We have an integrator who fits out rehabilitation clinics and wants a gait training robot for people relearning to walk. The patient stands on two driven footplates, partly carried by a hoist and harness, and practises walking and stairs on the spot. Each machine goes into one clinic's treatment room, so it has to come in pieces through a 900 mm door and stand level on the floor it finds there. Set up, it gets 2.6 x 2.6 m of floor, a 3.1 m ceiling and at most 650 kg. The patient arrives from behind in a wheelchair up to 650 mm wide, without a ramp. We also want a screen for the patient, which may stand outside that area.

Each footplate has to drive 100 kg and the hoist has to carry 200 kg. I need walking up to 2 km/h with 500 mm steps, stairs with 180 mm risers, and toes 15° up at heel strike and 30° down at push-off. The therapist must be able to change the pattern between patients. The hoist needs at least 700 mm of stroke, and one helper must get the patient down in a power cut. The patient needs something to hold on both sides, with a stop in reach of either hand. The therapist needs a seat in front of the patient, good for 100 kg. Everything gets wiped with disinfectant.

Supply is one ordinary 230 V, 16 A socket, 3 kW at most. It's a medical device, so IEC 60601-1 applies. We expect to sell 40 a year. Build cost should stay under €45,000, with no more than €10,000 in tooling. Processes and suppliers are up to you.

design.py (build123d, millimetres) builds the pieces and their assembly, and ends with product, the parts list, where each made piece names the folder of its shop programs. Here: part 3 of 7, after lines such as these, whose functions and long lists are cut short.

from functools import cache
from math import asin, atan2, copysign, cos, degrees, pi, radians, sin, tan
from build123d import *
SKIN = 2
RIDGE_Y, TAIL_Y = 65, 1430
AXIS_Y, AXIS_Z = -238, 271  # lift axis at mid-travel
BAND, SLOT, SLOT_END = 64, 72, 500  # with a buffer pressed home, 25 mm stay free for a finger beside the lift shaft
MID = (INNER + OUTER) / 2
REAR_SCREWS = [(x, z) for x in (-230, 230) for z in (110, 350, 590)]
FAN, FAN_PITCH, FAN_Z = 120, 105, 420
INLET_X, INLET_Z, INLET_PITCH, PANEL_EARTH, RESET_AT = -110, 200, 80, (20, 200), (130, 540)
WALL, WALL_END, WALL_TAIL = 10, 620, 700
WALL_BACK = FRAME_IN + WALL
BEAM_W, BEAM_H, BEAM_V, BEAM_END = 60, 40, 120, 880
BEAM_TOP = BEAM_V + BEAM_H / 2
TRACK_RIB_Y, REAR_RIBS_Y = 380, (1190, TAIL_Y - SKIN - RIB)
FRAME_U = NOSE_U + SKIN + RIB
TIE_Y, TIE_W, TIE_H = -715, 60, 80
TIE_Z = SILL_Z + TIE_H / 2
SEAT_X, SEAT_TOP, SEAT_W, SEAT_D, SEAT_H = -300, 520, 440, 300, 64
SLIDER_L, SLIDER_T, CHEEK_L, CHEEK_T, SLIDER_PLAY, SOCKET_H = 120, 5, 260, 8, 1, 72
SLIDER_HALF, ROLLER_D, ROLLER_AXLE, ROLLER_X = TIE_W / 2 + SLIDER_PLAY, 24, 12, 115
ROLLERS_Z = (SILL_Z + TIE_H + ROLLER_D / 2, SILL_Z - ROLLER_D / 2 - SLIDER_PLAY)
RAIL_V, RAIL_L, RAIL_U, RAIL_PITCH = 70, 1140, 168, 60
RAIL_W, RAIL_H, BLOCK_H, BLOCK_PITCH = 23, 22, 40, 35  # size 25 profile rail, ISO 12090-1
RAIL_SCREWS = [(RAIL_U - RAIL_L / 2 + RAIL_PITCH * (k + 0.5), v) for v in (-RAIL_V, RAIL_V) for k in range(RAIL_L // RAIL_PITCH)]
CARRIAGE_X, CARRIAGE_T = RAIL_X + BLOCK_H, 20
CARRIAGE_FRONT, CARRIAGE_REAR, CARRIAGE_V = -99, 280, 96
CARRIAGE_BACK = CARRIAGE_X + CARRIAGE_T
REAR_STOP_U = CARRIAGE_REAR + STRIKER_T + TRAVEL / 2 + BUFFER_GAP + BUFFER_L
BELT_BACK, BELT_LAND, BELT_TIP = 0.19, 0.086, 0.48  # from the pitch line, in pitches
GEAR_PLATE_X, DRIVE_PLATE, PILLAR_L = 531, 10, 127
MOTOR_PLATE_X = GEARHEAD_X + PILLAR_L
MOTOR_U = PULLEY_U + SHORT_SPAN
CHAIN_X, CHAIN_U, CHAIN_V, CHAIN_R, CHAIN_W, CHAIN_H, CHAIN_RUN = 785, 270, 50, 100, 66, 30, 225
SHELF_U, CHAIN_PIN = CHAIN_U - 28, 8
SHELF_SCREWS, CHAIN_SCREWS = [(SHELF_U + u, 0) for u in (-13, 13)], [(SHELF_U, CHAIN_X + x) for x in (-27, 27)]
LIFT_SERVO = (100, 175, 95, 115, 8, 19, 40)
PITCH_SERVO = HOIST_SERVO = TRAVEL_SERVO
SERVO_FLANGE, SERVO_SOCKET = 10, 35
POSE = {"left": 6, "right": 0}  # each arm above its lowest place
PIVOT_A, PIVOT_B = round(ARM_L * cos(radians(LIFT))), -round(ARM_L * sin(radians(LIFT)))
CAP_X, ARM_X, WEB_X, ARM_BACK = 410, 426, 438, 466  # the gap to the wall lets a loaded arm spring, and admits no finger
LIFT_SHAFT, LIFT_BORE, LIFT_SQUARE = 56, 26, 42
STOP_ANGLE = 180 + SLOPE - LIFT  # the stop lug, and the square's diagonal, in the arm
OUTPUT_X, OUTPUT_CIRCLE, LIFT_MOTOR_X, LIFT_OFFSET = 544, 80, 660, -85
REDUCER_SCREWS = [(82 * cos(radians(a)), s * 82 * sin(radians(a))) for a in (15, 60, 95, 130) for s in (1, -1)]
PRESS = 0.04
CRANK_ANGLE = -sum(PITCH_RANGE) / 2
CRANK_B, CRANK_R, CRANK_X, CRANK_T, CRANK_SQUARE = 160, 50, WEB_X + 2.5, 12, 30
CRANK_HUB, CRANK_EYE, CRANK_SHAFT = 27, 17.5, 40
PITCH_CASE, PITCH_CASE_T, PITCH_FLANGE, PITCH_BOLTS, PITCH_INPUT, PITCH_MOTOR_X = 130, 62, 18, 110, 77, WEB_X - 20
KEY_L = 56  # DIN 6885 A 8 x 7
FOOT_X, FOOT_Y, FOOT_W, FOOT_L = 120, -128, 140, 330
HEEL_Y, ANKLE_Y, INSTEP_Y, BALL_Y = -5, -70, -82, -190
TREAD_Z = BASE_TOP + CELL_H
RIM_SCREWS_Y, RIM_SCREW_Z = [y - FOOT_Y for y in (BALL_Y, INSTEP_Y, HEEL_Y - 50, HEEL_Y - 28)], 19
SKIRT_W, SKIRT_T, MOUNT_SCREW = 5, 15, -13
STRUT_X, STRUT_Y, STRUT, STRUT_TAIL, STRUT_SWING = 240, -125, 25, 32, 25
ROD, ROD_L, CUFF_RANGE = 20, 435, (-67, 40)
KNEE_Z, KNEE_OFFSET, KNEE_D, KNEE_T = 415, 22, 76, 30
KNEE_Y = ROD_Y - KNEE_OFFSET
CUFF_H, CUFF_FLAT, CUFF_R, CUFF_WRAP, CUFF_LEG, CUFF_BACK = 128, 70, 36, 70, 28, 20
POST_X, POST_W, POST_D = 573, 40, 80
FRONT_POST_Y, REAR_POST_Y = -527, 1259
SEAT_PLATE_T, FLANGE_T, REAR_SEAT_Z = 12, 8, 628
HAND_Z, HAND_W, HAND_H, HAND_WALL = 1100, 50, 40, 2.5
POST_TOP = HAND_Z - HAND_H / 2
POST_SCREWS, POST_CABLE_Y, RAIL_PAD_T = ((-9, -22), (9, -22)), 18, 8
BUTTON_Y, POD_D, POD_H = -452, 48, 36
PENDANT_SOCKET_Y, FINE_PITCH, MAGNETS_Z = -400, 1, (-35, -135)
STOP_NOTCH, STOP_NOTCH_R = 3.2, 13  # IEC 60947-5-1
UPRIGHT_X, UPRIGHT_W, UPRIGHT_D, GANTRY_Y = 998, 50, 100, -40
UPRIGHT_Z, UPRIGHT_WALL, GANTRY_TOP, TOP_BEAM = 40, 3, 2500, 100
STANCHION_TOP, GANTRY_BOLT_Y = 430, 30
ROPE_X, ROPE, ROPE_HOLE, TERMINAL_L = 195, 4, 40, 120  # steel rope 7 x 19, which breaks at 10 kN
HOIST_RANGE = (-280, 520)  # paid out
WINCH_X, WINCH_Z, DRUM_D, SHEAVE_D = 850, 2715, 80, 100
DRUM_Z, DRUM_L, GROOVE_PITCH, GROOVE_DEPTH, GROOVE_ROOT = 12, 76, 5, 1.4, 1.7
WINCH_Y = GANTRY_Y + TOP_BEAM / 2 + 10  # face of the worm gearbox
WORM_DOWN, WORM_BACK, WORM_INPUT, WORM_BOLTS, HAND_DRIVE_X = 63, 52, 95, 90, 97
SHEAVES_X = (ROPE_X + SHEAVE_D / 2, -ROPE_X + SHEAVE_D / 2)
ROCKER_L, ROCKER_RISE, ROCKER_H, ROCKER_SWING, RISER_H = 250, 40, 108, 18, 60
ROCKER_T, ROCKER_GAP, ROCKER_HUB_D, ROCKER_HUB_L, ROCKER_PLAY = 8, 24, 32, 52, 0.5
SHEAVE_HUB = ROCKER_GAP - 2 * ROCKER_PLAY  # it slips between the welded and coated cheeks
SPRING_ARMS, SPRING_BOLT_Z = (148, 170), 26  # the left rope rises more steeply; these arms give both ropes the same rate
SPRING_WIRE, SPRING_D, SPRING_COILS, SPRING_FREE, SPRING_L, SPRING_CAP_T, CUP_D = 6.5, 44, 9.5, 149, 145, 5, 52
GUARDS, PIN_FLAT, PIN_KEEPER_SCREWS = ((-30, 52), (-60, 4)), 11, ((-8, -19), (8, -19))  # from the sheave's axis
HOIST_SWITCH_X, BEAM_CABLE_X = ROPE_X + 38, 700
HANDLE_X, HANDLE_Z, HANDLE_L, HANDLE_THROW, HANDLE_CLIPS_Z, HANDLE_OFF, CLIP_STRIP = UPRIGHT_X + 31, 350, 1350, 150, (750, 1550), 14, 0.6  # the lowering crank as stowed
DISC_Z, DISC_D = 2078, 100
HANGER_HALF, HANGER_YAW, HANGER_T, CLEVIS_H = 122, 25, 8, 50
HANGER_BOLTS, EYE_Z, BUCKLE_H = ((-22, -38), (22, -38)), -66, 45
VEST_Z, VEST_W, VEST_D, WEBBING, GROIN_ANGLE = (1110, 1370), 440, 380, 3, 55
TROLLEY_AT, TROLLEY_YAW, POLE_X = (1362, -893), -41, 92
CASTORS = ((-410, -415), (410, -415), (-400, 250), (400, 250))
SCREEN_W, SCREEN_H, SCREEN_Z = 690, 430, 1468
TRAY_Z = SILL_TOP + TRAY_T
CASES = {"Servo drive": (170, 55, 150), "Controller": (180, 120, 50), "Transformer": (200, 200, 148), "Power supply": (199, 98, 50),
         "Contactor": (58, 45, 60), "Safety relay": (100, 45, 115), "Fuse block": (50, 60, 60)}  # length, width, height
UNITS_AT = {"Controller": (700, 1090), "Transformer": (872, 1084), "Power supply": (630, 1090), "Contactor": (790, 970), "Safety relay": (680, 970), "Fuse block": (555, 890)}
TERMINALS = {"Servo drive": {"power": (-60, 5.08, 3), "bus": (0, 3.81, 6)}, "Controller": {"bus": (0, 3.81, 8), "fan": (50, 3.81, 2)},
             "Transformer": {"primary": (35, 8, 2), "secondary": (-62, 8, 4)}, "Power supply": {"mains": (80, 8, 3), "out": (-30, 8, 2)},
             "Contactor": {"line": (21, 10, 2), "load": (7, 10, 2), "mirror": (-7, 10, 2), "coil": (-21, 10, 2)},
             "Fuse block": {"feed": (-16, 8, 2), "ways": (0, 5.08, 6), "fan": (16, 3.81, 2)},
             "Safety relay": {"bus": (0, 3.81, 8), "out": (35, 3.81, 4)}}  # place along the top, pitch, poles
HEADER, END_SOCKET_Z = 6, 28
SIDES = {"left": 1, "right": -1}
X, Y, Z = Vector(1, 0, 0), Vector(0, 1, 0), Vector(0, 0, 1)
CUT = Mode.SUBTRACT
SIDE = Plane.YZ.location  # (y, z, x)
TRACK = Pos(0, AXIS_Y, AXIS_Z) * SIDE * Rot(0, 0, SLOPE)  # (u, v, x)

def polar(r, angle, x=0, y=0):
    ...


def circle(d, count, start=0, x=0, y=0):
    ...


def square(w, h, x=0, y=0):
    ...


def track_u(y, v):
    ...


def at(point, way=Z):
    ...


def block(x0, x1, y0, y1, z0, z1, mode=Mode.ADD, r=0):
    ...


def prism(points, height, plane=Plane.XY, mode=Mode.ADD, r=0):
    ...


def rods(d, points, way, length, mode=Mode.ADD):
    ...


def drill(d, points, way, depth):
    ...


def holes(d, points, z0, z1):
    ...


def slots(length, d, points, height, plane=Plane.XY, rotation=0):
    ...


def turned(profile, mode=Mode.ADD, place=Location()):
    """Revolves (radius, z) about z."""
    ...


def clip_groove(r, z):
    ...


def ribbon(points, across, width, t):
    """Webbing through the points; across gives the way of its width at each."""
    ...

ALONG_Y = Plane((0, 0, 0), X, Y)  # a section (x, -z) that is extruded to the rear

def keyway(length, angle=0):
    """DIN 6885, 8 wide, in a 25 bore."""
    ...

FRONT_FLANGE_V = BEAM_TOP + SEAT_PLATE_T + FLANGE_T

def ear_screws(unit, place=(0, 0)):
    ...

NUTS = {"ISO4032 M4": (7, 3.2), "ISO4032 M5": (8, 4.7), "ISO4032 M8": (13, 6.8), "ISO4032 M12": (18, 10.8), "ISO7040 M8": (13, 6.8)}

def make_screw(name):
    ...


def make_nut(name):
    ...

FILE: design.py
@cache
def make_ring(bore, outside, height):
    """Washers, spacers, bushes and the rings of bearings."""
    with BuildPart() as part:
        turned([(bore / 2, 0), (outside / 2, 0), (outside / 2, height), (bore / 2, height)])
    return part.part


@cache
def make_clinch_nut():
    with BuildPart() as part:
        turned([(2.5, -0.9), (3.2, -0.9), (3.2, 0), (4.35, 0), (4.35, 2), (2.5, 2)])
    return part.part


@cache
def make_pin(d, length):
    with BuildPart() as part:
        turned([(0, 0), (d / 2, 0), (d / 2, length - 0.5), (d / 2 - 0.5, length), (0, length)])
    return part.part


@cache
def make_circlip():
    with BuildPart() as part:
        rods(23.2, [(0, 0.5, 0)], Z, 1.2)
        block(-5.8, 5.8, -13, -6, 0, 1.2, r=1.5)
        holes(19, [(0, 0)], 0, 1.2)
        block(-1.8, 1.8, -14, 0, 0, 1.2, CUT)
        holes(2, [(-3.8, -10.9), (3.8, -10.9)], 0, 1.2)
    return part.part


@cache
def make_key():
    with BuildPart() as part:
        with BuildSketch(Plane((8.5, 0, 0), Z, X)):
            SlotOverall(KEY_L, 8)
        extrude(amount=7)
    return part.part


@cache
def make_standoff(length):
    """M5, male below and female above."""
    with BuildPart() as part:
        prism(circle(11.5, 6), length)
        rods(5, [(0, 0, 0)], -Z, 8)
        holes(5, [(0, 0)], length - 12, length)
    return part.part


def make_levelling_foot():
    with BuildPart() as part:
        turned([(0, 0), (25, 0), (25, 4), (10, 16), (6, 18), (6, 108), (0, 108)])
        prism(circle(19.6, 6), 7, Plane.XY.offset(21))
    return part.part


def make_buffer(d, height, m, stud):
    with BuildPart() as part:
        turned([(0, -stud), (m / 2, -stud), (m / 2, 0), (d / 2, 0), (d / 2, height - 3), (d / 2 - 3, height), (0, height)])
    return part.part


def make_star_knob(d, m, stud):
    with BuildPart() as part:
        turned([(0, -stud), (m / 2, -stud), (m / 2, 0), (0.22 * d, 0), (0.22 * d, 0.25 * d), (d / 2, 0.35 * d), (d / 2, 0.56 * d), (0.4 * d, 0.62 * d), (0, 0.62 * d)])
        holes(0.26 * d, circle(1.08 * d, 6), 0, d)
    return part.part


def make_clamping_lever():
    with BuildPart() as part:
        turned([(0, -45), (4, -45), (4, 0), (9, 0), (9, 30), (11, 32), (11, 48), (8, 51), (0, 51)])
        prism([(0, 36), (0, 48), (-42, 58), (-42, 50)], 12, Plane.YZ.offset(-6), r=2)
    return part.part


def make_tube_cap(w, h, wall):
    with BuildPart() as part:
        prism(square(w, h), 4, r=2 * wall)
        prism(square(w - 2 * wall, h - 2 * wall), 12, Plane.XY.offset(-12), r=wall)
        prism(square(w - 2 * wall - 4, h - 2 * wall - 4), 12, Plane.XY.offset(-12), CUT)
    return part.part


def make_screw_cap():
    with BuildPart() as part:
        prism(square(40, 20), 3, r=3)
        rods(14.15, [(x, 0, 0) for x, y in POST_SCREWS], -Z, 5)
    return part.part


def make_grommet(hole, wall):
    r = hole / 2
    with BuildPart() as part:
        turned([(r - 2, -wall - 1), (r, -wall - 1), (r, 0), (r + 2.5, 0), (r + 2.5, 1.5), (r - 2, 1.5)])
    return part.part


def make_tie_mount(screwed=False):
    with BuildPart() as part:
        if screwed:
            block(MOUNT_SCREW - 6, 7, -7, 7, 0, 1.5, r=2)
            holes(4.5, [(MOUNT_SCREW, 0)], 0, 1.5)
        else:
            prism(square(19, 19), 1.5, r=2)
        block(-4, 4, -4.5, 4.5, 0, 5)
        block(-2, 2, -5, 5, 1.5, 3.5, CUT)
    return part.part


def rail_section(length, play, mode):
    w, waist = RAIL_W / 2 + play, 8.3 + play
    half = [(w, -play), (w, 10), (waist, 12.8), (waist, 15), (w, 17.6), (w, RAIL_H + play)]
    prism(half + [(-y, z) for y, z in half[::-1]], length, Plane.YZ.offset(-length / 2), mode)


def make_guide_rail():
    screws = [(u - RAIL_U, 0) for u, v in RAIL_SCREWS if v > 0]
    with BuildPart() as part:
        rail_section(RAIL_L, 0, Mode.ADD)
        holes(7, screws, 0, RAIL_H)
        holes(11, screws, RAIL_H - 9, RAIL_H)
    return part.part


def make_guide_block():
    with BuildPart() as part:
        block(-29, 29, -24, 24, 5.5, BLOCK_H)
        block(-42, 42, -23.3, 23.3, 5.5, BLOCK_H - 2)
        rail_section(90, 0.05, CUT)
        holes(6, square(BLOCK_PITCH, BLOCK_PITCH), BLOCK_H - 8, BLOCK_H)
    return part.part


def make_brush_strip():
    with BuildPart() as part:
        block(-SLOT_END + 4, SLOT_END - 4, SLOT / 2 - 5, SLOT / 2, -3, 3)
        block(-SLOT_END + 4, SLOT_END - 4, 0.3, SLOT / 2 - 5, -0.75, 0.75)
        holes(LIFT_SHAFT + 0.2, [(0, 0)], -3, 3)
    return part.part


def make_pulley(teeth, pitch, width, bore):
    r = teeth * pitch / (2 * pi)
    tip, root, step = r - BELT_LAND * pitch, r - (BELT_TIP + 0.03) * pitch, 360 / teeth
    with BuildPart() as part:
        prism([polar(radius, (k + f) * step) for k in range(teeth) for radius, f in ((tip, -0.36), (root, -0.2), (root, 0.2), (tip, 0.36))],
              width + 2, Plane.XY.offset(-width / 2 - 1))
        rods(2 * r + 7, [(0, 0, width / 2 + 1), (0, 0, -width / 2 - 2.5)], Z, 1.5)
        holes(bore, [(0, 0)], -width, width)
    return part.part


def make_belt(teeth, pitch, width, span):
    """Round a pulley at the origin and one at x = span, with a tooth on the far side of each."""
    r1, r2 = (n * pitch / (2 * pi) for n in teeth)
    lean = asin((r1 - r2) / span)
    wrap, run = r1 * (pi / 2 + lean), span * cos(lean)
    half = wrap + run + r2 * (pi / 2 - lean)

    def point(s, out):
        s %= 2 * half
        if s > half:
            x, y = point(2 * half - s, out)
            return x, -y
        if s < wrap:
            return polar(r1 + out, 180 - degrees(s / r1))
        if s < wrap + run:
            return polar(s - wrap, -degrees(lean), *polar(r1 + out, 90 - degrees(lean)))
        return polar(r2 + out, degrees((half - s) / r2), span)

    count = round(2 * half / pitch)
    tooth = ((-0.3, BELT_LAND), (-0.16, BELT_TIP), (0.16, BELT_TIP), (0.3, BELT_LAND))
    back = [point(s, BELT_BACK * pitch) for s in (-wrap, 0, wrap, wrap + run, half, -wrap - run)]
    with BuildPart() as part:
        with BuildSketch():
            with BuildLine():
                ThreePointArc(*back[:3])
                Line(back[2], back[3])
                ThreePointArc(*back[3:])
                Line(back[5], back[0])
            make_face()
        extrude(amount=width / 2, both=True)
        prism([point((k + f) * 2 * half / count, -depth * pitch) for k in range(count) for f, depth in tooth], width, Plane.XY.offset(-width / 2), CUT)
    return part.part


def servo_socket(servo, side):
    """Mouth and way out of the M17 socket for power, brake and encoder."""
    frame, length = servo[:2]
    return (Vector(frame / 2 + 8, 0, SERVO_SOCKET - length), X) if side else (Vector(0, 0, -length - 8), -Z)


def rotor_profile(servo, play):
    frame, length, *_, shaft, reach = servo
    r, core = shaft / 2 + play / 10, 0.27 * frame + play
    return [(0, 28 - length - play), (r, 28 - length - play), (r, 62 - length - play), (core, 62 - length - play), (core, play - 18), (r, play - 18), (r, reach), (0, reach)]


def make_servo_stator(servo, side):
    """Case with windings, brake and encoder. The flange lies on z = 0 and the shaft points to +z."""
    frame, length, pilot, bolts, m = servo[:5]
    with BuildPart() as part:
        prism(square(frame, frame), length - 22, Plane.XY.offset(22 - length), r=4)
        for x, y in circle(bolts, 4, 45):
            prism(square(30, 30, x * (1 + (14 - m) / abs(x)), y * (1 + (14 - m) / abs(y))), length - SERVO_FLANGE, Plane.XY.offset(-length), CUT, r=m)
        rods(0.85 * frame, [(0, 0, -length)], Z, 22)
        rods(pilot - 0.03, [(0, 0, 0)], Z, 3)
        mouth, way = servo_socket(servo, side)
        rods(20, [mouth], -way, 9)
        holes(1.1 * m, circle(bolts, 4, 45), -SERVO_FLANGE, 0)
        turned(rotor_profile(servo, 0.5), CUT)
    return part.part


def make_turned(profile):
    with BuildPart() as part:
        turned(profile)
    return part.part


def make_keyed(profile, servo, z0, z1, mode):
    """A motor's shaft with its DIN 6885 key, or the hollow shaft that takes it."""
    r, half = servo[5] / 2, (6 if servo[5] > 17 else 5) / 2
    with BuildPart() as part:
        turned(profile)
        block(0, r + (2.8 if mode == CUT else 2.5), -half, half, z0, z1, mode)
    return part.part


def make_keyed_rotor(servo):
    return make_keyed(rotor_profile(servo, 0), servo, 9, servo[6] - 2, Mode.ADD)


def make_keyed_pinion(servo, length):
    return make_keyed(pinion_profile(servo, length, 0), servo, 0, servo[6] + 1, CUT)


def make_gearhead_case():
    """Its output face lies on z = 0."""
    with BuildPart() as part:
        turned([(10.05, -3), (29.985, -3), (29.985, 0), (44, 0), (44, 88), (42, 90), (8.05, 90), (8.05, 62.5), (30.5, 62.5), (30.5, 29.5), (10.05, 29.5)])
        holes(6, circle(76, 4, 45), 0, 14)
    return part.part


def make_gearhead_output():
    return make_turned([(0, -51), (10, -51), (10, 30), (30, 30), (30, 50), (0, 50)])


def make_gearhead_input():
    return make_turned([(0, 50.5), (14, 50.5), (14, 62), (8, 62), (8, 124), (0, 124)])


def lift_output_profile(play):
    return [(15, 0), (50 + play / 10, 0), (50 + play / 10, 22 + play), (19 + play, 22 + play), (19 + play, 48 - play), (64 + play, 48 - play),
            (64 + play, 56 + play), (19 + play / 10, 56 + play), (19 + play / 10, LIFT_MOTOR_X - OUTPUT_X), (15, LIFT_MOTOR_X - OUTPUT_X)]


def make_lift_reducer_case():
    """z = 0 is the face of the output flange."""
    seat, motor = CARRIAGE_BACK - OUTPUT_X, LIFT_MOTOR_X - OUTPUT_X
    with BuildPart() as part:
        turned([(51, -1), (59.985, -1), (59.985, seat), (90, seat), (90, seat + 22), (73, seat + 22), (73, 61), (16, 61), (16, 1), (51, 1)])
        block(LIFT_OFFSET - 50, 32, -50, 50, 41, motor, r=8)
        holes(32, [(0, 0)], 0, motor)
        turned(lift_output_profile(0.5), CUT)
        turned([(0, 47.5), (21, 47.5), (21, 56.5), (17.05, 56.5), (17.05, motor - 3.5), (LIFT_SERVO[2] / 2, motor - 3.5), (LIFT_SERVO[2] / 2, motor), (0, motor)], CUT, Pos(LIFT_OFFSET, 0))
        holes(8, circle(LIFT_SERVO[3], 4, 45, LIFT_OFFSET), motor - 18, motor)
        holes(9, REDUCER_SCREWS, seat, seat + 22)
    return part.part


def make_lift_reducer_output():
    with BuildPart() as part:
        turned(lift_output_profile(0))
        holes(40, [(0, 0)], 0, 4)
        holes(8, circle(OUTPUT_CIRCLE, 8, 22.5), 0, 16)
    return part.part


def make_lift_reducer_input():
    return make_keyed([(0, 48), (20.5, 48), (20.5, 56), (17, 56), (17, 108), (9.5, 108), (9.5, 74), (0, 74)], LIFT_SERVO, 74, 108, CUT)


def pinion_profile(servo, length, play):
    """A hub for the motor's shaft with its locating bearing, and a pinion or worm behind it. z = 0 is the motor's flange."""
    bore, deep, gap = servo[5] / 2, servo[6] + 1, play / 10
    outside = [(bore + 9 + gap, 6 - gap), (bore + 9 + gap, 11 + gap), (bore + 6 + gap, 11 + gap),
               (bore + 6 + gap, deep + 3 + play), (9 + play, deep + 3 + play), (9 + play, length + play), (0, length + play)]
    if play:
        return [(0, 0), (servo[2] / 2, 0), (servo[2] / 2, 3.5), (bore + 6 + gap, 3.5), (bore + 6 + gap, 6 - gap), *outside]
    return [(0, deep), (bore, deep), (bore, 6), *outside]


PITCH_DRIVE = Plane((-PITCH_INPUT, 0, PITCH_MOTOR_X - WEB_X), Y, X).location  # the motor's flange on the reducer


def pitch_output_profile(play):
    r = CRANK_SHAFT / 2 + play / 10
    return [(0, -56 - play), (r, -56 - play), (r, -48 - play), (56 + play, -48 - play), (56 + play, -36 + play), (31 + play, -36 + play),
            (31 + play, -29.7 + play), (r, -29.7 + play), (r, CRANK_X - WEB_X), (0, CRANK_X - WEB_X)]


def make_pitch_reducer_case():
    """Its seat lies on z = 0."""
    with BuildPart() as part:
        prism(square(PITCH_CASE, PITCH_CASE), PITCH_FLANGE, Plane.XY.offset(-PITCH_FLANGE), r=10)
        rods(124, [(0, 0, 0)], -Z, PITCH_CASE_T)
        rods(2 * CRANK_HUB + 3.96, [(0, 0, 0)], Z, 2)
        prism(square(80, 80), 12, Plane(PITCH_DRIVE), r=4)
        block(-PITCH_INPUT + 12, -40, -24, 24, -50, 0)
        turned(pitch_output_profile(0.5), CUT)
        turned(pinion_profile(PITCH_SERVO, 55, 0.5), CUT, PITCH_DRIVE)
        drill(6, [(PITCH_DRIVE * Pos(p)).position for p in circle(PITCH_SERVO[3], 4, 45)], X, 12)
        holes(9, square(PITCH_BOLTS, PITCH_BOLTS), -PITCH_FLANGE, 0)
    return part.part


def make_pitch_reducer_output():
    end = CRANK_X - WEB_X + CRANK_T - 0.5
    with BuildPart() as part:
        turned(pitch_output_profile(0))
        prism(square(CRANK_SQUARE + PRESS, CRANK_SQUARE + PRESS), end, r=4)
        chamfer(part.edges().group_by(Axis.Z)[-1], 0.5)
        holes(8, [(0, 0)], end - 18, end)
    return part.part


WORM_DRIVE = Plane((-WORM_INPUT, -WORM_DOWN, -WORM_BACK), Z, X).location  # the motor's flange on the worm gearbox
HAND_DRIVE = Plane((HAND_DRIVE_X, -WORM_DOWN, -WORM_BACK), X, -Y).location  # the bevel stage on the worm's second end
CATCH = Pos(0, 0, -2 * WORM_BACK) * Rot(180, 0, 0)  # the safety catch on the wheel's second shaft end
WORM_L = WORM_INPUT + HAND_DRIVE_X


def worm_wheel_profile(play):
    rim, back = WORM_DOWN - 9.7 + play, -2 * WORM_BACK
    return [(0, back - 22), (12.49, back - 22), (12.49, back), (15 + play / 10, back), (15 + play / 10, -WORM_BACK - 14 - play), (rim, -WORM_BACK - 14 - play),
            (rim, 14 - WORM_BACK + play), (15 + play / 10, 14 - WORM_BACK + play), (15 + play / 10, DRUM_Z), (12.49, DRUM_Z), (12.49, 87), (0, 87)]


def hand_shaft_profile(play):
    return [(0, 9.7 - play), (15 + play, 9.7 - play), (15 + play, 18 + play), (7 + play / 10, 18 + play), (7 + play / 10, 110), (0, 110)]


def make_hand_drive_shaft():
    """Ends in a funnel with a 10 mm hexagon socket, from which the crank drops when it is let go."""
    with BuildPart() as part:
        turned(hand_shaft_profile(0))
        turned([(0, 105), (10, 105), (10, 125), (18, 140), (16, 140), (6, 128), (0, 128)])
        prism(circle(10.2 / cos(pi / 6), 6), 16, Plane.XY.offset(112), CUT)
    return part.part


def catch_profile(play):
    hub, bore = 20 + play / 10, 0 if play else 12.5
    return [(bore, 0), (hub, 0), (hub, 6 - play), (42 + play, 6 - play), (42 + play, 18 + play), (hub, 18 + play), (hub, 22 + play), (bore, 22 + play)]


def make_catch_case():
    with BuildPart() as part:
        prism(square(110, 110), 8, r=10)
        rods(102, [(0, 0, 0)], Z, 26)
        turned(catch_profile(0.5), CUT)
        holes(9, square(WORM_BOLTS, WORM_BOLTS), 0, 8)
    return part.part


def make_catch_rotor():
    with BuildPart() as part:
        turned(catch_profile(0))
        keyway(22)
    return part.part


def make_lowering_crank():
    """Origin: its axis, level with the end of its grip."""
    with BuildPart() as part:
        with BuildLine(Plane.YZ):
            FilletPolyline((HANDLE_THROW, 0), (HANDLE_THROW, 150), (0, 150), (0, HANDLE_L - 16), radius=25)
        with BuildSketch(Plane((0, HANDLE_THROW, 0))):
            Circle(6)
        sweep()
        rods(24, [(0, HANDLE_THROW, 0), (0, 0, 190)], Z, 110)
        prism(circle(10 / cos(pi / 6), 6), 16, Plane.XY.offset(HANDLE_L - 16))
    return part.part


def make_crank_clip():
    """Screwed down on z = 0; the rod runs along y."""
    with BuildPart() as part:
        with BuildSketch(Plane.XZ):
            for t, mode in ((CLIP_STRIP, Mode.ADD), (0, CUT)):
                with Locations((0, HANDLE_OFF)):
                    Circle(6 + t, mode=mode)
                half = [(5 + t, CLIP_STRIP - t), (5 + t, HANDLE_OFF + 4), (8 + t, HANDLE_OFF + 8)]
                Polygon(*half, *[(-x, z) for x, z in half[::-1]], align=None, mode=mode)
        extrude(amount=6, both=True)
        holes(5.5, [(0, 0)], 0, CLIP_STRIP)
    return part.part


def make_worm_case():
    """Its face lies on z = 0; y is up."""
    back = -2 * WORM_BACK
    with BuildPart() as part:
        block(-72, 72, -102, 72, back, 0, r=10)
        rods(50, [(0, 0, 0)], Z, 4)
        prism(square(80, 80), 24, Plane(WORM_DRIVE), r=4)
        prism(square(56, 50, -3), 75, Plane(HAND_DRIVE).offset(-25), r=2)
        turned(worm_wheel_profile(0.5), CUT)
        turned(pinion_profile(HOIST_SERVO, WORM_L, 0.5), CUT, WORM_DRIVE)
        turned(hand_shaft_profile(0.5), CUT, HAND_DRIVE)
        drill(6, [(WORM_DRIVE * Pos(p)).position for p in circle(HOIST_SERVO[3], 4, 45)], X, 13)
        holes(8, square(WORM_BOLTS, WORM_BOLTS), -18, 0)
        holes(8, square(WORM_BOLTS, WORM_BOLTS), back, back + 20)
    return part.part


def make_worm_output():
    with BuildPart() as part:
        turned(worm_wheel_profile(0))
        slots(KEY_L, 8, [(50, 0)], 5, Plane((8.5, 0, 0), Z, X))
        block(0, 15.5, -4, 4, -2 * WORM_BACK - 21, -2 * WORM_BACK - 1)
        holes(8, [(0, 0)], 69, 87)
    return part.part


def make_sheave():
    r = SHEAVE_D / 2
    half = [(15.05, 9), (r + 4, 9), (r + 4, 4.5), (r - 1, 2), (r - ROPE / 2, 0.7)]
    return make_turned(half + [(radius, -z) for radius, z in half[::-1]])


def make_sheave_bearing():
    half = [(10, SHEAVE_HUB / 2), (17, SHEAVE_HUB / 2), (17, 9.1), (15, 9.1)]
    return make_turned(half + [(radius, -z) for radius, z in half[::-1]])


def make_load_pin():
    with BuildPart() as part:
        turned([(0, -46), (6, -46), (6, -38), (14, -38), (14, -20), (9.99, -20), *clip_groove(9.99, 20.1), (9.99, 23.5), (9.5, 24), (0, 24)])
        block(-14, 14, -14, -PIN_FLAT, -38, -20, CUT)
    return part.part


def make_rocker_pin():
    half = ROCKER_HUB_L / 2 + ROCKER_PLAY + ROCKER_T
    with BuildPart() as part:
        turned([(0, -half - 5), (14, -half - 5), (14, -half), (9.99, -half), *clip_groove(9.99, half + 0.5), (9.99, half + 4), (9, half + 5), (0, half + 5)])
        block(-14, 14, -14, -PIN_FLAT, -half - 5, -half, CUT)
    return part.part


def make_limit_switch():
    """Screwed down on z = 0; it senses toward -y."""
    with BuildPart() as part:
        block(-16, 16, -25, 8, 0, 14, r=2)
        holes(4.5, [(-10, 0), (10, 0)], 0, 14)
    return part.part


def make_energy_chain():
    """Origin: its moving end."""
    r, half = CHAIN_R, CHAIN_H / 2
    with BuildPart() as part:
        for depth, width, mode in ((half, CHAIN_W, Mode.ADD), (half - 1.5, CHAIN_W - 3, CUT)):
            with BuildSketch(Plane.XY.offset(-width / 2)):
                with Locations((0, -r)):
                    SlotCenterToCenter(2 * CHAIN_RUN, 2 * (r + depth))
                    SlotCenterToCenter(2 * CHAIN_RUN, 2 * (r - depth), mode=CUT)
                    Rectangle(1000, 1000, align=(Align.MAX, Align.CENTER), mode=CUT)
            extrude(amount=width, mode=mode)
        gaps = [Pos(15 + 30 * k, v) for k in range(CHAIN_RUN // 30) for v in (0, -2 * r)]
        gaps += [Pos(polar(r, a, CHAIN_RUN, -r)) * Rot(0, 0, a + 90) for a in range(-81, 90, 18)]
        with Locations(*gaps):
            Box(16, CHAIN_H + 4, CHAIN_W - 3, mode=CUT)
        with Locations(*[(-CHAIN_PIN, v, s * (CHAIN_W - 1.5) / 2) for v in (0, -2 * r) for s in (1, -1)]):  # eyes for the end brackets' pins
            Box(2 * CHAIN_PIN, CHAIN_H, 1.5)
            Cylinder(CHAIN_PIN / 2 + 0.05, 1.5, mode=CUT)
    return part.part


CHAIN_CABLES = {"sensor": (-15, 4.5), "pitch": (0, 8), "lift": (15, 9)}  # place across the chain, diameter


def make_chain_end():
    with BuildPart() as part:
        block(-40, 0, -CHAIN_H / 2, CHAIN_H / 2, -CHAIN_W / 2, CHAIN_W / 2)
        with Locations(*[(-CHAIN_PIN, 0, s * (CHAIN_W - 1.5) / 2) for s in (1, -1)]):
            Box(2 * CHAIN_PIN + 1, CHAIN_H, 1.5, mode=CUT)
            Cylinder(CHAIN_PIN / 2, 1.5)
        for x, d in CHAIN_CABLES.values():
            drill(d, [(0, 0, x)], -X, 40)
        drill(5.5, [(u - CHAIN_U, -CHAIN_H, x - CHAIN_X) for u, x in CHAIN_SCREWS], Y, 2 * CHAIN_H)
    return part.part


# Bought electrics
def headers(unit):
    for x, pitch, poles in TERMINALS[unit].values():
        prism(square(9, pitch * poles + 2, x), HEADER, Plane.XY.offset(CASES[unit][2]))


def make_unit(unit, fins=0):
    """A cased unit on two mounting ears."""
    length, width, height = CASES[unit]
    with BuildPart() as part:
        prism(square(length, width), height, r=3)
        prism(square(length + 24, 40), 2, r=3)
        holes(4.5, ear_screws(unit), 0, 2)
        headers(unit)
        if fins:
            with Locations(*[(12 * (k - (fins - 1) / 2), width / 2, height / 2) for k in range(fins)]):
                Box(6, 12, height - 20, mode=CUT)
        if unit == "Servo drive":  # the motor's socket
            rods(20, [(length / 2, 0, END_SOCKET_Z)], X, HEADER)
        if unit == "Controller":  # the gantry's socket
            prism(square(60, 9, 0, END_SOCKET_Z), HEADER, Plane.YZ.offset(length / 2))
    return part.part


def make_transformer():
    """A toroid with a potted centre for one bolt."""
    d, _, height = CASES["Transformer"]
    with BuildPart() as part:
        rods(d, [(0, 0, 0)], Z, height - 8)
        fillet(part.edges().filter_by(GeomType.CIRCLE), 18)
        block(-75, 50, -22, 22, 20, height, r=3)
        holes(8.5, [(0, 0)], 0, height)
        headers("Transformer")
    return part.part


def make_fan():
    with BuildPart() as part:
        prism(square(FAN, FAN), 25, r=6)
        holes(FAN - 5, [(0, 0)], 0, 25)
        rods(42, [(0, 0, 1)], Z, 24)
        block(-FAN / 2, FAN / 2, -3, 3, 23, 25)
        with Locations(*[Rot(0, 0, 360 * k / 7) * Pos(37, 0, 11) * Rot(35, 0, 0) for k in range(7)]):
            Box(36, 24, 1.5)
        holes(4.5, square(FAN_PITCH, FAN_PITCH), 0, 25)
    return part.part


def make_mains_inlet():
    """IEC 60320 C20 with a rocker breaker."""
    with BuildPart() as part:
        prism(square(94, 44), 3, r=5)
        block(-31.5, 31.5, -17.5, 17.5, -70, 0, r=2.5)
        block(-29, 3, -12, 12, -16, 3, CUT, r=3)
        block(9, 27, -12, 12, 3, 7, r=2)
        holes(4.5, [(s * INLET_PITCH / 2, 0) for s in (1, -1)], 0, 3)
    return part.part


def make_stop_body():
    with BuildPart() as part:
        turned([(0, -30), (11, -30), (11, 0), (15, 0), (15, 14), (8.05, 14), (8.05, 10), (9.55, 10), (9.55, 3), (0, 3)])
        block(0, STOP_NOTCH_R - 0.3, -1.5, 1.5, -2.5, 0)
    return part.part


def make_fixing_ring():
    """A tubular key, 28 across, reaches up the pod into the slots of its lower face."""
    with BuildPart() as part:
        turned([(11, 0), (14, 0), (14, 6), (11, 6)])
        block(-15, 15, -2, 2, 0, 2, CUT)
        block(-2, 2, -15, 15, 0, 2, CUT)
    return part.part


def make_reset_button():
    return make_turned([(0, -30), (11, -30), (11, 0), (15, 0), (15, 7), (12, 9), (12, 8), (0, 8)])


def make_stop_head():
    return make_turned([(0, 7), (9.5, 7), (9.5, 10), (8, 10), (8, 18), (15, 18), (16, 28), (20, 30), (20, 34), (16, 36), (0, 37)])


def make_touch_panel():
    with BuildPart() as part:
        with BuildSketch():
            RectangleRounded(200, 110, 8)
        with BuildSketch(Plane.XY.offset(28)):
            RectangleRounded(250, 160, 8)
        loft()
        block(-20, 20, -70, -50, 2, 28)
        block(-160, 160, -98, 98, 28, 42, r=8)
        block(-148, 148, -86, 86, 41, 42, CUT)
        holes(4, square(75, 75), 0, 9)
    return part.part


def make_glass(w, h):
    with BuildPart() as part:
        prism(square(w, h), 1)
    return part.part


def make_pendant():
    """Origin: the top of its magnetic back."""
    with BuildPart() as part:
        block(0, 20, -26, 26, -170, 0, r=8)
        rods(16, [(20, y, z) for y in (-10, 10) for z in (-30, -65)], X, 2)
        drill(25.1, [(0, 0, z) for z in MAGNETS_Z], X, 5)
    return part.part


PENDANT_AT = Vector(POST_X + POST_W / 2, FRONT_POST_Y - 14, POST_TOP - 14)


def make_pendant_cord():
    start, end = PENDANT_AT + (10, 0, -170), Vector(POST_X, PENDANT_SOCKET_Y, POST_TOP - 8)
    low = [Vector(start.X, start.Y, 640), Vector(start.X + 8, start.Y + 70, 575), Vector(end.X, end.Y, 640)]
    with BuildPart() as part:
        with BuildLine():
            Spline(*low, tangents=(-Z, Z))
        with BuildSketch(Plane(low[0])):
            Circle(5)
        sweep()
        for foot, top in ((low[0], start.Z), (low[2], end.Z)):
            turns = int((top - foot.Z - 30) / 10)
            turned([(0, 0), *[p for k in range(turns) for p in ((5, 10 * k), (8, 10 * k + 5))], (5, 10 * turns), (5, top - foot.Z), (0, top - foot.Z)], place=Pos(foot))
    return part.part


# Bought soft goods
def make_foot_strap(height, width):
    """A padded ratchet strap. Origin: between its screws."""
    half = FOOT_W / 2
    with BuildPart() as part:
        with BuildSketch(Plane.XZ):
            for grow, mode in ((1.5, Mode.ADD), (0, CUT)):
                with Locations((0, 14)):
                    Ellipse(half + grow, height + grow, mode=mode)
            with Locations((0, 14)):
                Rectangle(3 * half, 2 * height, align=(Align.CENTER, Align.MAX), mode=CUT)
            with Locations((half + 0.75, 2), (-half - 0.75, 2)):
                Rectangle(1.5, 24)
        extrude(amount=12, both=True)
        with BuildSketch(Plane.XZ):
            with Locations((0, 14)):
                Ellipse(half + 4, height + 4)
                Ellipse(half - 5, height - 5, mode=CUT)
            with Locations((0, 14 + 0.5 * height)):
                Rectangle(3 * half, 3 * height, align=(Align.CENTER, Align.MAX), mode=CUT)
        extrude(amount=width / 2, both=True)
        block(-18, 18, -11, 11, height + 14, height + 26, r=4)
        drill(5.5, [(-FOOT_W, 0, 0)], X, 2 * FOOT_W)
    return part.part


def strap_ring_place(height):
    """On the outer flank of a foot strap's pad."""
    a, b, angle = FOOT_W / 2 + 4, height + 4, radians(55)
    return Plane((a * cos(angle), 0, 14 + b * sin(angle)), Y, (b * cos(angle), 0, a * sin(angle))).location


def make_strap_ring():
    with BuildPart() as part:
        block(-16, 16, -11, 11, 0, 2.5, r=8)
        block(-13, 13, -8, 8, 0, 2.5, CUT, r=5)
    return part.part


def cuff_wing(s):
    """The middle of a wing's outer face."""
    x, z = polar(CUFF_LEG / 2, CUFF_WRAP, *polar(CUFF_R + SKIN, CUFF_WRAP - 90, CUFF_FLAT / 2, CUFF_R + SKIN))
    out, back = polar(1, CUFF_WRAP - 90)
    return at((s * x, 0, z), (s * out, 0, back))


def make_calf_strap():
    """Lies on the shell's wings and closes behind the calf."""
    with BuildPart() as part:
        with BuildSketch(Plane.XZ):
            for grow, start, mode in ((1.5, 1, Mode.ADD), (0, -5, CUT)):
                bend = polar(CUFF_R + SKIN + grow, CUFF_WRAP - 90, CUFF_FLAT / 2, CUFF_R + SKIN)
                root, tip = polar(start, CUFF_WRAP, *bend), polar(CUFF_LEG + 2, CUFF_WRAP, *bend)
                with BuildLine():
                    Polyline((-tip[0], tip[1]), (-root[0], root[1]), root, tip)
                    TangentArc(tip, (-tip[0], tip[1]), tangent=polar(1, 90))
                make_face(mode=mode)
        extrude(amount=25, both=True)
        with Locations(*[cuff_wing(s) for s in (1, -1)]):
            Cylinder(2.75, 10, mode=CUT)
    return part.part


def vest_point(angle, z, out=0):
    return Vector((VEST_W / 2 + out) * cos(radians(angle)), (VEST_D / 2 + out) * sin(radians(angle)), z)


def hanger_place(s):
    """x runs along the hanger, to the front."""
    return Pos(s * ROPE_X, GANTRY_Y, DISC_Z) * Rot(0, 0, s * HANGER_YAW - 90)


def make_strap_loop():
    """Webbing round a buckle's bar; its two ends are sewn to the shoulder strap. Origin: under the bar."""
    half = [(12, 7), (12, -2), (WEBBING / 2 + 2, -2), (WEBBING / 2 + 2, -64), (WEBBING / 2, -64), (WEBBING / 2, 0), (10, 0), (10, 5)]
    with BuildPart() as part:
        prism(half + [(-x, z) for x, z in half[::-1]], 40, Plane.XZ.offset(-20))
    return part.part


def make_harness_buckle():
    """The forked end fitting of a shoulder strap. Origin: on its bolt."""
    half = [(14, 20), (14, -22), (24, -36), (24, -BUCKLE_H)]
    with BuildPart() as part:
        prism(half + [(-y, z) for y, z in half[::-1]], 20, Plane.YZ.offset(-10), r=2)
        block(-10, 10, -HANGER_T / 2 - 0.1, HANGER_T / 2 + 0.1, -23, 20, CUT)
        drill(8.5, [(0, -14, 0)], Y, 28)
        block(-10, 10, -20.5, 20.5, 5 - BUCKLE_H, 9 - BUCKLE_H, CUT)
    return part.part


def vest_plane(angle, z):
    """On the vest's outside; y points up."""
    run = vest_point(angle + 1, 0) - vest_point(angle - 1, 0)
    return Plane(vest_point(angle, z, -1), run, run.cross(Z))


def make_vest():
    """With its shoulder straps, belts, buckles and groin straps. Origin: on the floor under the gantry's middle."""
    low, high = VEST_Z
    with BuildPart() as part:
        for z0, z1, out in ((low, high, 0), (low + 35, low + 80, 2), (high - 105, high - 60, 2)):
            with BuildSketch(Plane.XY.offset(z0)):
                Ellipse(VEST_W / 2 + out, VEST_D / 2 + out)
                Ellipse(VEST_W / 2 - 3.5, VEST_D / 2 - 3.5, mode=CUT)
            extrude(amount=z1 - z0)
        for z in (low + 30, high - 110):
            block(-35, 35, -VEST_D / 2 - 10, -VEST_D / 2 + 3, z, z + 55, r=4)
            block(-20, 20, -VEST_D / 2 - 10 - WEBBING, -VEST_D / 2 - 10, z - 85, z + 30)  # the belt's tail
        for s in (1, -1):
            for end, angle in ((1, -90 + s * 52), (-1, 90 - s * 38)):
                hook = hanger_place(s) * Pos(end * HANGER_HALF, 0, EYE_Z - BUCKLE_H)
                top, across = hook.position - Y * GANTRY_Y - Z * 4, Plane(hook).y_dir
                root, rim = vest_point(angle, high - 15, -1), (vest_point(angle + 1, 0) - vest_point(angle - 1, 0)) * end
                ribbon([top, top - Z * 65, top - Z * 150, (top + root) / 2 + Z * 100, root + Z * 110, root + Z * 50, root + Z * 30, root],
                       [across] * 4 + [rim] * 4, (40, 40, 40, 68, 68, 45, 45, 45), WEBBING)
            front, rear = -90 + s * GROIN_ANGLE, 90 - s * 35
            path = [vest_point(front, low + 20, -1), vest_point(front, low - 10, -1), (s * 140, -155, low - 130), (s * 80, -150, low - 240), (s * 36, -90, low - 305),
                    (s * 30, 0, low - 325), (s * 40, 90, low - 295), (s * 90, 155, low - 160), vest_point(rear, low - 10, -1), vest_point(rear, low + 20, -1)]
            ribbon(path, [(1, s * 1.2, 0)] * 2 + [(1, s * 0.5, 0)] + [X] * 5 + [(1, -s * 0.6, 0)] * 2, (40, 40, 55, 55, 50, 50, 50, 55, 40, 40), WEBBING)
            run = Vector(path[2]) - path[1]
            with Locations(Plane(path[1] + run * 0.35, run.cross(Vector(s, -1, 0)), run)):
                Box(54, 13, 62)  # the groin strap's buckle
            adjuster = vest_plane(front, low + 55)
            prism(circle(76, 3, -90), 6, adjuster, r=7)
            prism(circle(50, 3, -90), 3, adjuster.offset(3.5), CUT, r=2)
    return part.part


# Bought seat and screen
def make_seat_pad():
    """Origin: the middle of its underside. The rows are (height, scale of the outline); each band is lofted through three."""
    rows = ((0, 0.92), (8, 0.978), (20, 1), (35, 0.975), (46, 0.9), (53, 0.79), (58, 0.65), (62.5, 0.38), (SEAT_H, 0.1))
    quarter = ((1, 0), (1, 0.78), (0.78, 1), (0, 1))
    with BuildPart() as part:
        for first in range(0, len(rows) - 1, 2):
            for z, k in rows[first:first + 3]:
                with BuildSketch(Plane.XY.offset(z)):
                    with BuildLine():
                        for a, b in square(k * SEAT_W, k * SEAT_D):
                            Bezier(*[(a * x, b * y) for x, y in quarter])
                    make_face()
            loft()
        holes(6, square(120, 120), 0, 16)
    return part.part


def make_seat_plate():
    with BuildPart() as part:
        block(-75, 75, -75, 75, -3, 0, r=10)
        turned([(14, -50), (22, -50), (30, -3), (0, -3), (0, -4), (12.85, -4)])
        lever = Vector(-1, 0, -0.75).normalized()
        rods(8, [(-22, 0, -25)], lever, 115)
        with Locations(Vector(-22, 0, -25) + lever * 120):
            Sphere(15)
        holes(6.6, square(120, 120), -3, 0)
    return part.part


SEAT_FOOT = TIE_Z + TIE_H / 2 + 2 * SLIDER_PLAY + SLIDER_T
COLUMN_CONE = 65
COLUMN_Z = SEAT_FOOT + SOCKET_H - COLUMN_CONE
COLUMN_L = SEAT_TOP - SEAT_H - 10 - COLUMN_Z


def make_seat_column():
    return make_turned([(0, 0), (25 - COLUMN_CONE / 40, 0), (25, COLUMN_CONE), (25, 236), (24, 237), (14, 237), (14, COLUMN_L - 40), (13, COLUMN_L),
                        (4.5, COLUMN_L), (4.5, COLUMN_L + 5), (0, COLUMN_L + 5)])


def make_trolley():
    with BuildPart() as part:
        block(-165, 165, -80, 50, 92, 132, r=15)
        for x, y in CASTORS:
            root = Vector(135 * x / abs(x), -50 if y < 0 else 25)
            leg = Vector(x, y) - root
            with Locations(Pos(root + leg / 2 + Z * 110) * Rot(0, 0, degrees(atan2(leg.Y, leg.X)))):
                Box(leg.length + 40, 36, 30)
        rods(52, [(-POLE_X, 0, 130), (POLE_X, 0, 130)], Z, 1480)
        block(-130, 130, -34, -20, SCREEN_Z - 115, SCREEN_Z + 115)
        block(-POLE_X, POLE_X, -10, 10, 1085, 1115)
        rods(12, [(45, 0, 1100), (-52, 0, 1100)], -Y, 120)
        drill(6.6, [(x, -20, SCREEN_Z + z) for x, z in square(100, 200)], -Y, 14)
        holes(10, CASTORS, 95, 120)
    return part.part


def make_castor():
    with BuildPart() as part:
        rods(70, [(-20, 0, 35), (6, 0, 35)], X, 14)
        block(-6, 6, -22, 22, 20, 80)
        turned([(0, 72), (17, 72), (17, 95), (5, 95), (5, 115), (0, 115)])
    return part.part


def make_screen():
    """Origin: the middle of its VESA 100 x 200 face; z points to the viewer."""
    with BuildPart() as part:
        prism(square(440, 300), 26, r=20)
        prism(square(SCREEN_W, SCREEN_H), 20, Plane.XY.offset(26), r=5)
        prism(square(SCREEN_W - 22, SCREEN_H - 30, 0, 4), 1, Plane.XY.offset(45), CUT)
        holes(6, square(100, 200), 0, 14)
    return part.part

def make_headset():
    """Hangs by its head band. Origin: the peg."""
    with BuildPart() as part:
        with BuildSketch(Plane.XZ):
            with Locations((0, -114)):
                Ellipse(100, 126)
                Ellipse(94, 120, mode=CUT)
            with Locations((0, 22)):
                RectangleRounded(130, 30, 14)
            with Locations((0, -130)):
                Rectangle(28, 200)
        extrude(amount=16, both=True)
        with BuildSketch(Plane.XZ):
            with Locations((0, -225)):
                RectangleRounded(170, 80, 28)
        extrude(amount=44, both=True)
    return part.part


def make_hand_controller():
    """Hangs by its wrist loop. Origin: the peg."""
    with BuildPart() as part:
        with BuildSketch(Plane.XZ):
            Circle(10)
            with Locations((0, -85)):
                Rectangle(6, 160)
            Circle(6, mode=CUT)
        extrude(amount=2, both=True)
        with BuildSketch(Plane.XZ):
            with Locations((-32, -235)):
                Ellipse(42, 90, rotation=-18)
                Ellipse(30, 76, rotation=-18, mode=CUT)
                SlotOverall(165, 30, rotation=72)
        extrude(amount=8, both=True)
    return part.part


# Placing. Each body has a frame on either side, given as if it were the left one.
ARM = {side: Pos(0, AXIS_Y, AXIS_Z) * SIDE * Rot(0, 0, angle) for side, angle in POSE.items()}  # (a, b, x)
FOOT = {side: Pos((ARM[side] * Pos(PIVOT_A, PIVOT_B)).position) for side in SIDES}  # (x, y, z) from the pitch axis
LOWER = {side: FOOT[side] * SIDE * Rot(0, 0, CRANK_ANGLE) for side in SIDES}  # the pitch shaft's crank
UPPER = {side: ARM[side] * Pos(PIVOT_A, CRANK_B) * Rot(0, 0, CRANK_ANGLE - POSE[side]) for side in SIDES}  # the reducer's crank
LINK = {side: LOWER[side] * Pos(CRANK_R, 0) * Rot(0, 0, POSE[side] - CRANK_ANGLE) for side in SIDES}
FLOOR = Location()
TURN = Rot(180, 0, 0)
FRONT_SEAT = TRACK * Plane((track_u(FRONT_POST_Y, FRONT_FLANGE_V), BEAM_TOP, POST_X), Z, Y).location
POST_SEATS = (FRONT_SEAT, Pos(POST_X, REAR_POST_Y, REAR_SEAT_Z))
POSTS_Y = (FRONT_POST_Y, REAR_POST_Y)
TRAVEL_MOTOR = Pos(MOTOR_U, 0, MOTOR_PLATE_X + DRIVE_PLATE) * TURN
LIFT_MOTOR = Pos(LIFT_OFFSET, 0, LIFT_MOTOR_X) * TURN
PITCH_REDUCER = Pos(PIVOT_A, CRANK_B, WEB_X)
PITCH_MOTOR = PITCH_REDUCER * PITCH_DRIVE
SHAFT = Rot(0, 0, STOP_ANGLE)
TOE_STRAP, INSTEP_STRAP = (Pos(FOOT_X, y, TREAD_Z + RIM_SCREW_Z) * Rot(lean, 0, 0) for y, lean in ((BALL_Y, 0), (INSTEP_Y, 20)))
CUFF = Pos(FOOT_X, KNEE_Y + CUFF_BACK, KNEE_Z) * ALONG_Y.location
KNEE_X = STRUT_X + ROD / 2 - KNEE_T
BUTTON = Pos(POST_X, BUTTON_Y, HAND_Z + HAND_H / 2 + POD_H)
SEAT = Pos(SEAT_X, TIE_Y + SLIDER_PLAY, 0)
CHEEKS = [SEAT * Rot(0, 0, a) * Pos(0, -SLIDER_HALF) * Plane.XZ.location for a in (0, 180)]
AXLES = [cheek * Pos(ROLLER_X, z) for cheek in CHEEKS for z in ROLLERS_Z]
TROLLEY = Pos(TROLLEY_AT) * Rot(0, 0, TROLLEY_YAW)
PLACES, BODIES, STANDARD, SIDE_OF = {}, {"frame": []}, {}, {}


def facing(x, y, z=0):
    """A plate in (x, z) whose thickness runs to the front."""
    return Pos(x, y, z) * Plane.XZ.location


WINCH = facing(WINCH_X, WINCH_Y, WINCH_Z)
HOIST_MOTOR = WINCH * WORM_DRIVE
ROCKER = {side: facing(x + ROCKER_L, GANTRY_Y, GANTRY_TOP + z + ROCKER_H) for side, x, z in zip(SIDES, SHEAVES_X, (0, RISER_H))}
SHEAVE = {side: place * Pos(-ROCKER_L, ROCKER_RISE) for side, place in ROCKER.items()}
SPRING_TOP = {side: Pos((ROCKER[side] * Pos(-arm, -SPRING_CAP_T)).position) for side, arm in zip(SIDES, SPRING_ARMS)}
ROCKER_FACE, LUG_FACE = ROCKER_GAP / 2 + ROCKER_T, ROCKER_HUB_L / 2 + ROCKER_PLAY + ROCKER_T
RESET = facing(-MID, TAIL_Y) * Pos(RESET_AT) * TURN
FRAME_EARTH = facing(MID, REAR_RIBS_Y[0]) * Pos(REAR_SCREWS[1])
STRIKERS = [Plane((u, 0, CARRIAGE_X + CARRIAGE_T / 2), Y * s, X * s).location for u, s in ((CARRIAGE_FRONT, -1), (CARRIAGE_REAR, 1))]
BUFFER_PLATES = [Pos(u, 0) * SIDE for u in (FRAME_U, REAR_STOP_U)]
HOIST_SWITCH = Pos(HOIST_SWITCH_X, GANTRY_Y, DISC_Z + 8 - HOIST_RANGE[0] + 10)  # set in its thread to sense the striker disc just past the range
INLET = Plane((-MID + INLET_X, TAIL_Y, INLET_Z), -X, Y).location
SCREEN = TROLLEY * facing(0, -34, SCREEN_Z)


def sided(side, vector):
    x, y, z = Vector(vector)
    return Vector(SIDES[side] * x, y, z)


def reflected(place, flip="X", centre=Vector()):
    """The mirror image of a place, for a piece that is symmetric along its own axis flip about the centre."""
    plane, axis = Plane(place), {"X": X, "Y": Y, "Z": Z}[flip]
    origin = plane.from_local_coords(axis * 2 * centre.dot(axis))
    return Plane(sided("right", origin), sided("right", plane.x_dir) * (1 - 2 * axis.X), sided("right", plane.z_dir) * (1 - 2 * axis.Z)).location


def put(name, piece, body, places, side=None):
    """Copies of a piece, or of the standard screw or nut of that name, on a body."""
    if isinstance(piece, str):
        STANDARD[name] = {"bought": piece}
        piece = make_nut(piece) if piece in NUTS else make_screw(piece)
    for place in places:
        copy = f"{name}-{len(of(name)) + 1}"
        PLACES[copy], SIDE_OF[copy] = place, side
        BODIES.setdefault(body if body == "frame" or not side else f"{side} {body}", []).append(copy)
    return [place * piece for place in places]


def both(name, piece, body, frame, places, flip="X"):
    """Copies on the left side, then the same on the right."""
    centre = Vector() if isinstance(piece, str) else piece.bounding_box().center()
    left, right = (frame[side] if isinstance(frame, dict) else frame for side in SIDES)
    return put(name, piece, body, [left * p for p in places], "left") + put(name, piece, body, [reflected(right * p, flip, centre) for p in places], "right")


def each(name, piece, body, frame, places):
    """Like copies in the left rope's frame, then in the right one's."""
    return [copy for side in SIDES for copy in put(name, piece, body, [frame[side] * p for p in places], side)]


def hung(name, piece, places):
    """Copies on the left rope, then on the right one."""
    return [copy for side, s in SIDES.items() for copy in put(name, piece, "hanger", [hanger_place(s) * p for p in places], side)]


def of(name, side=None):
    """The names of a piece's copies."""
    return [copy for copy in PLACES if copy.rpartition("-")[0] in (name, f"{side} {name}".capitalize()) and side in (None, SIDE_OF[copy])]


def up(points, z):
    return [Pos(x, y, z) for x, y in points]


def down(points, z):
    return [Pos(x, y, z) * TURN for x, y in points]


def motor_screws(place, servo):
    return [place * p for p in down(circle(servo[3], 4, 45), -SERVO_FLANGE)]


def gantry_bolts(heights):
    return [at((UPRIGHT_X + UPRIGHT_W + 8, GANTRY_Y + y, z), X) for z in heights for y in (-GANTRY_BOLT_Y, GANTRY_BOLT_Y)]


def on_right_tray(unit):
    return reflected(Pos(*UNITS_AT[unit], TRAY_Z), "Y")


# Tie mounts: the cable runs along x.
FRAME_MOUNTS = [*[Pos(u, BEAM_V + 4, WALL_BACK + BEAM_W) for u in (-335, -510)],
                *[Plane((FRAME_U, v, x), way, X).location for v, x, way in ((135, 680, Z), (10, 950, Y), (-104, 790, Z))],
                *[TRACK.inverse() * Plane((WALL_BACK, y - 14, z), Z, X).location for y, z in ((WALL_TAIL, 443), (WALL_END, 200))]]
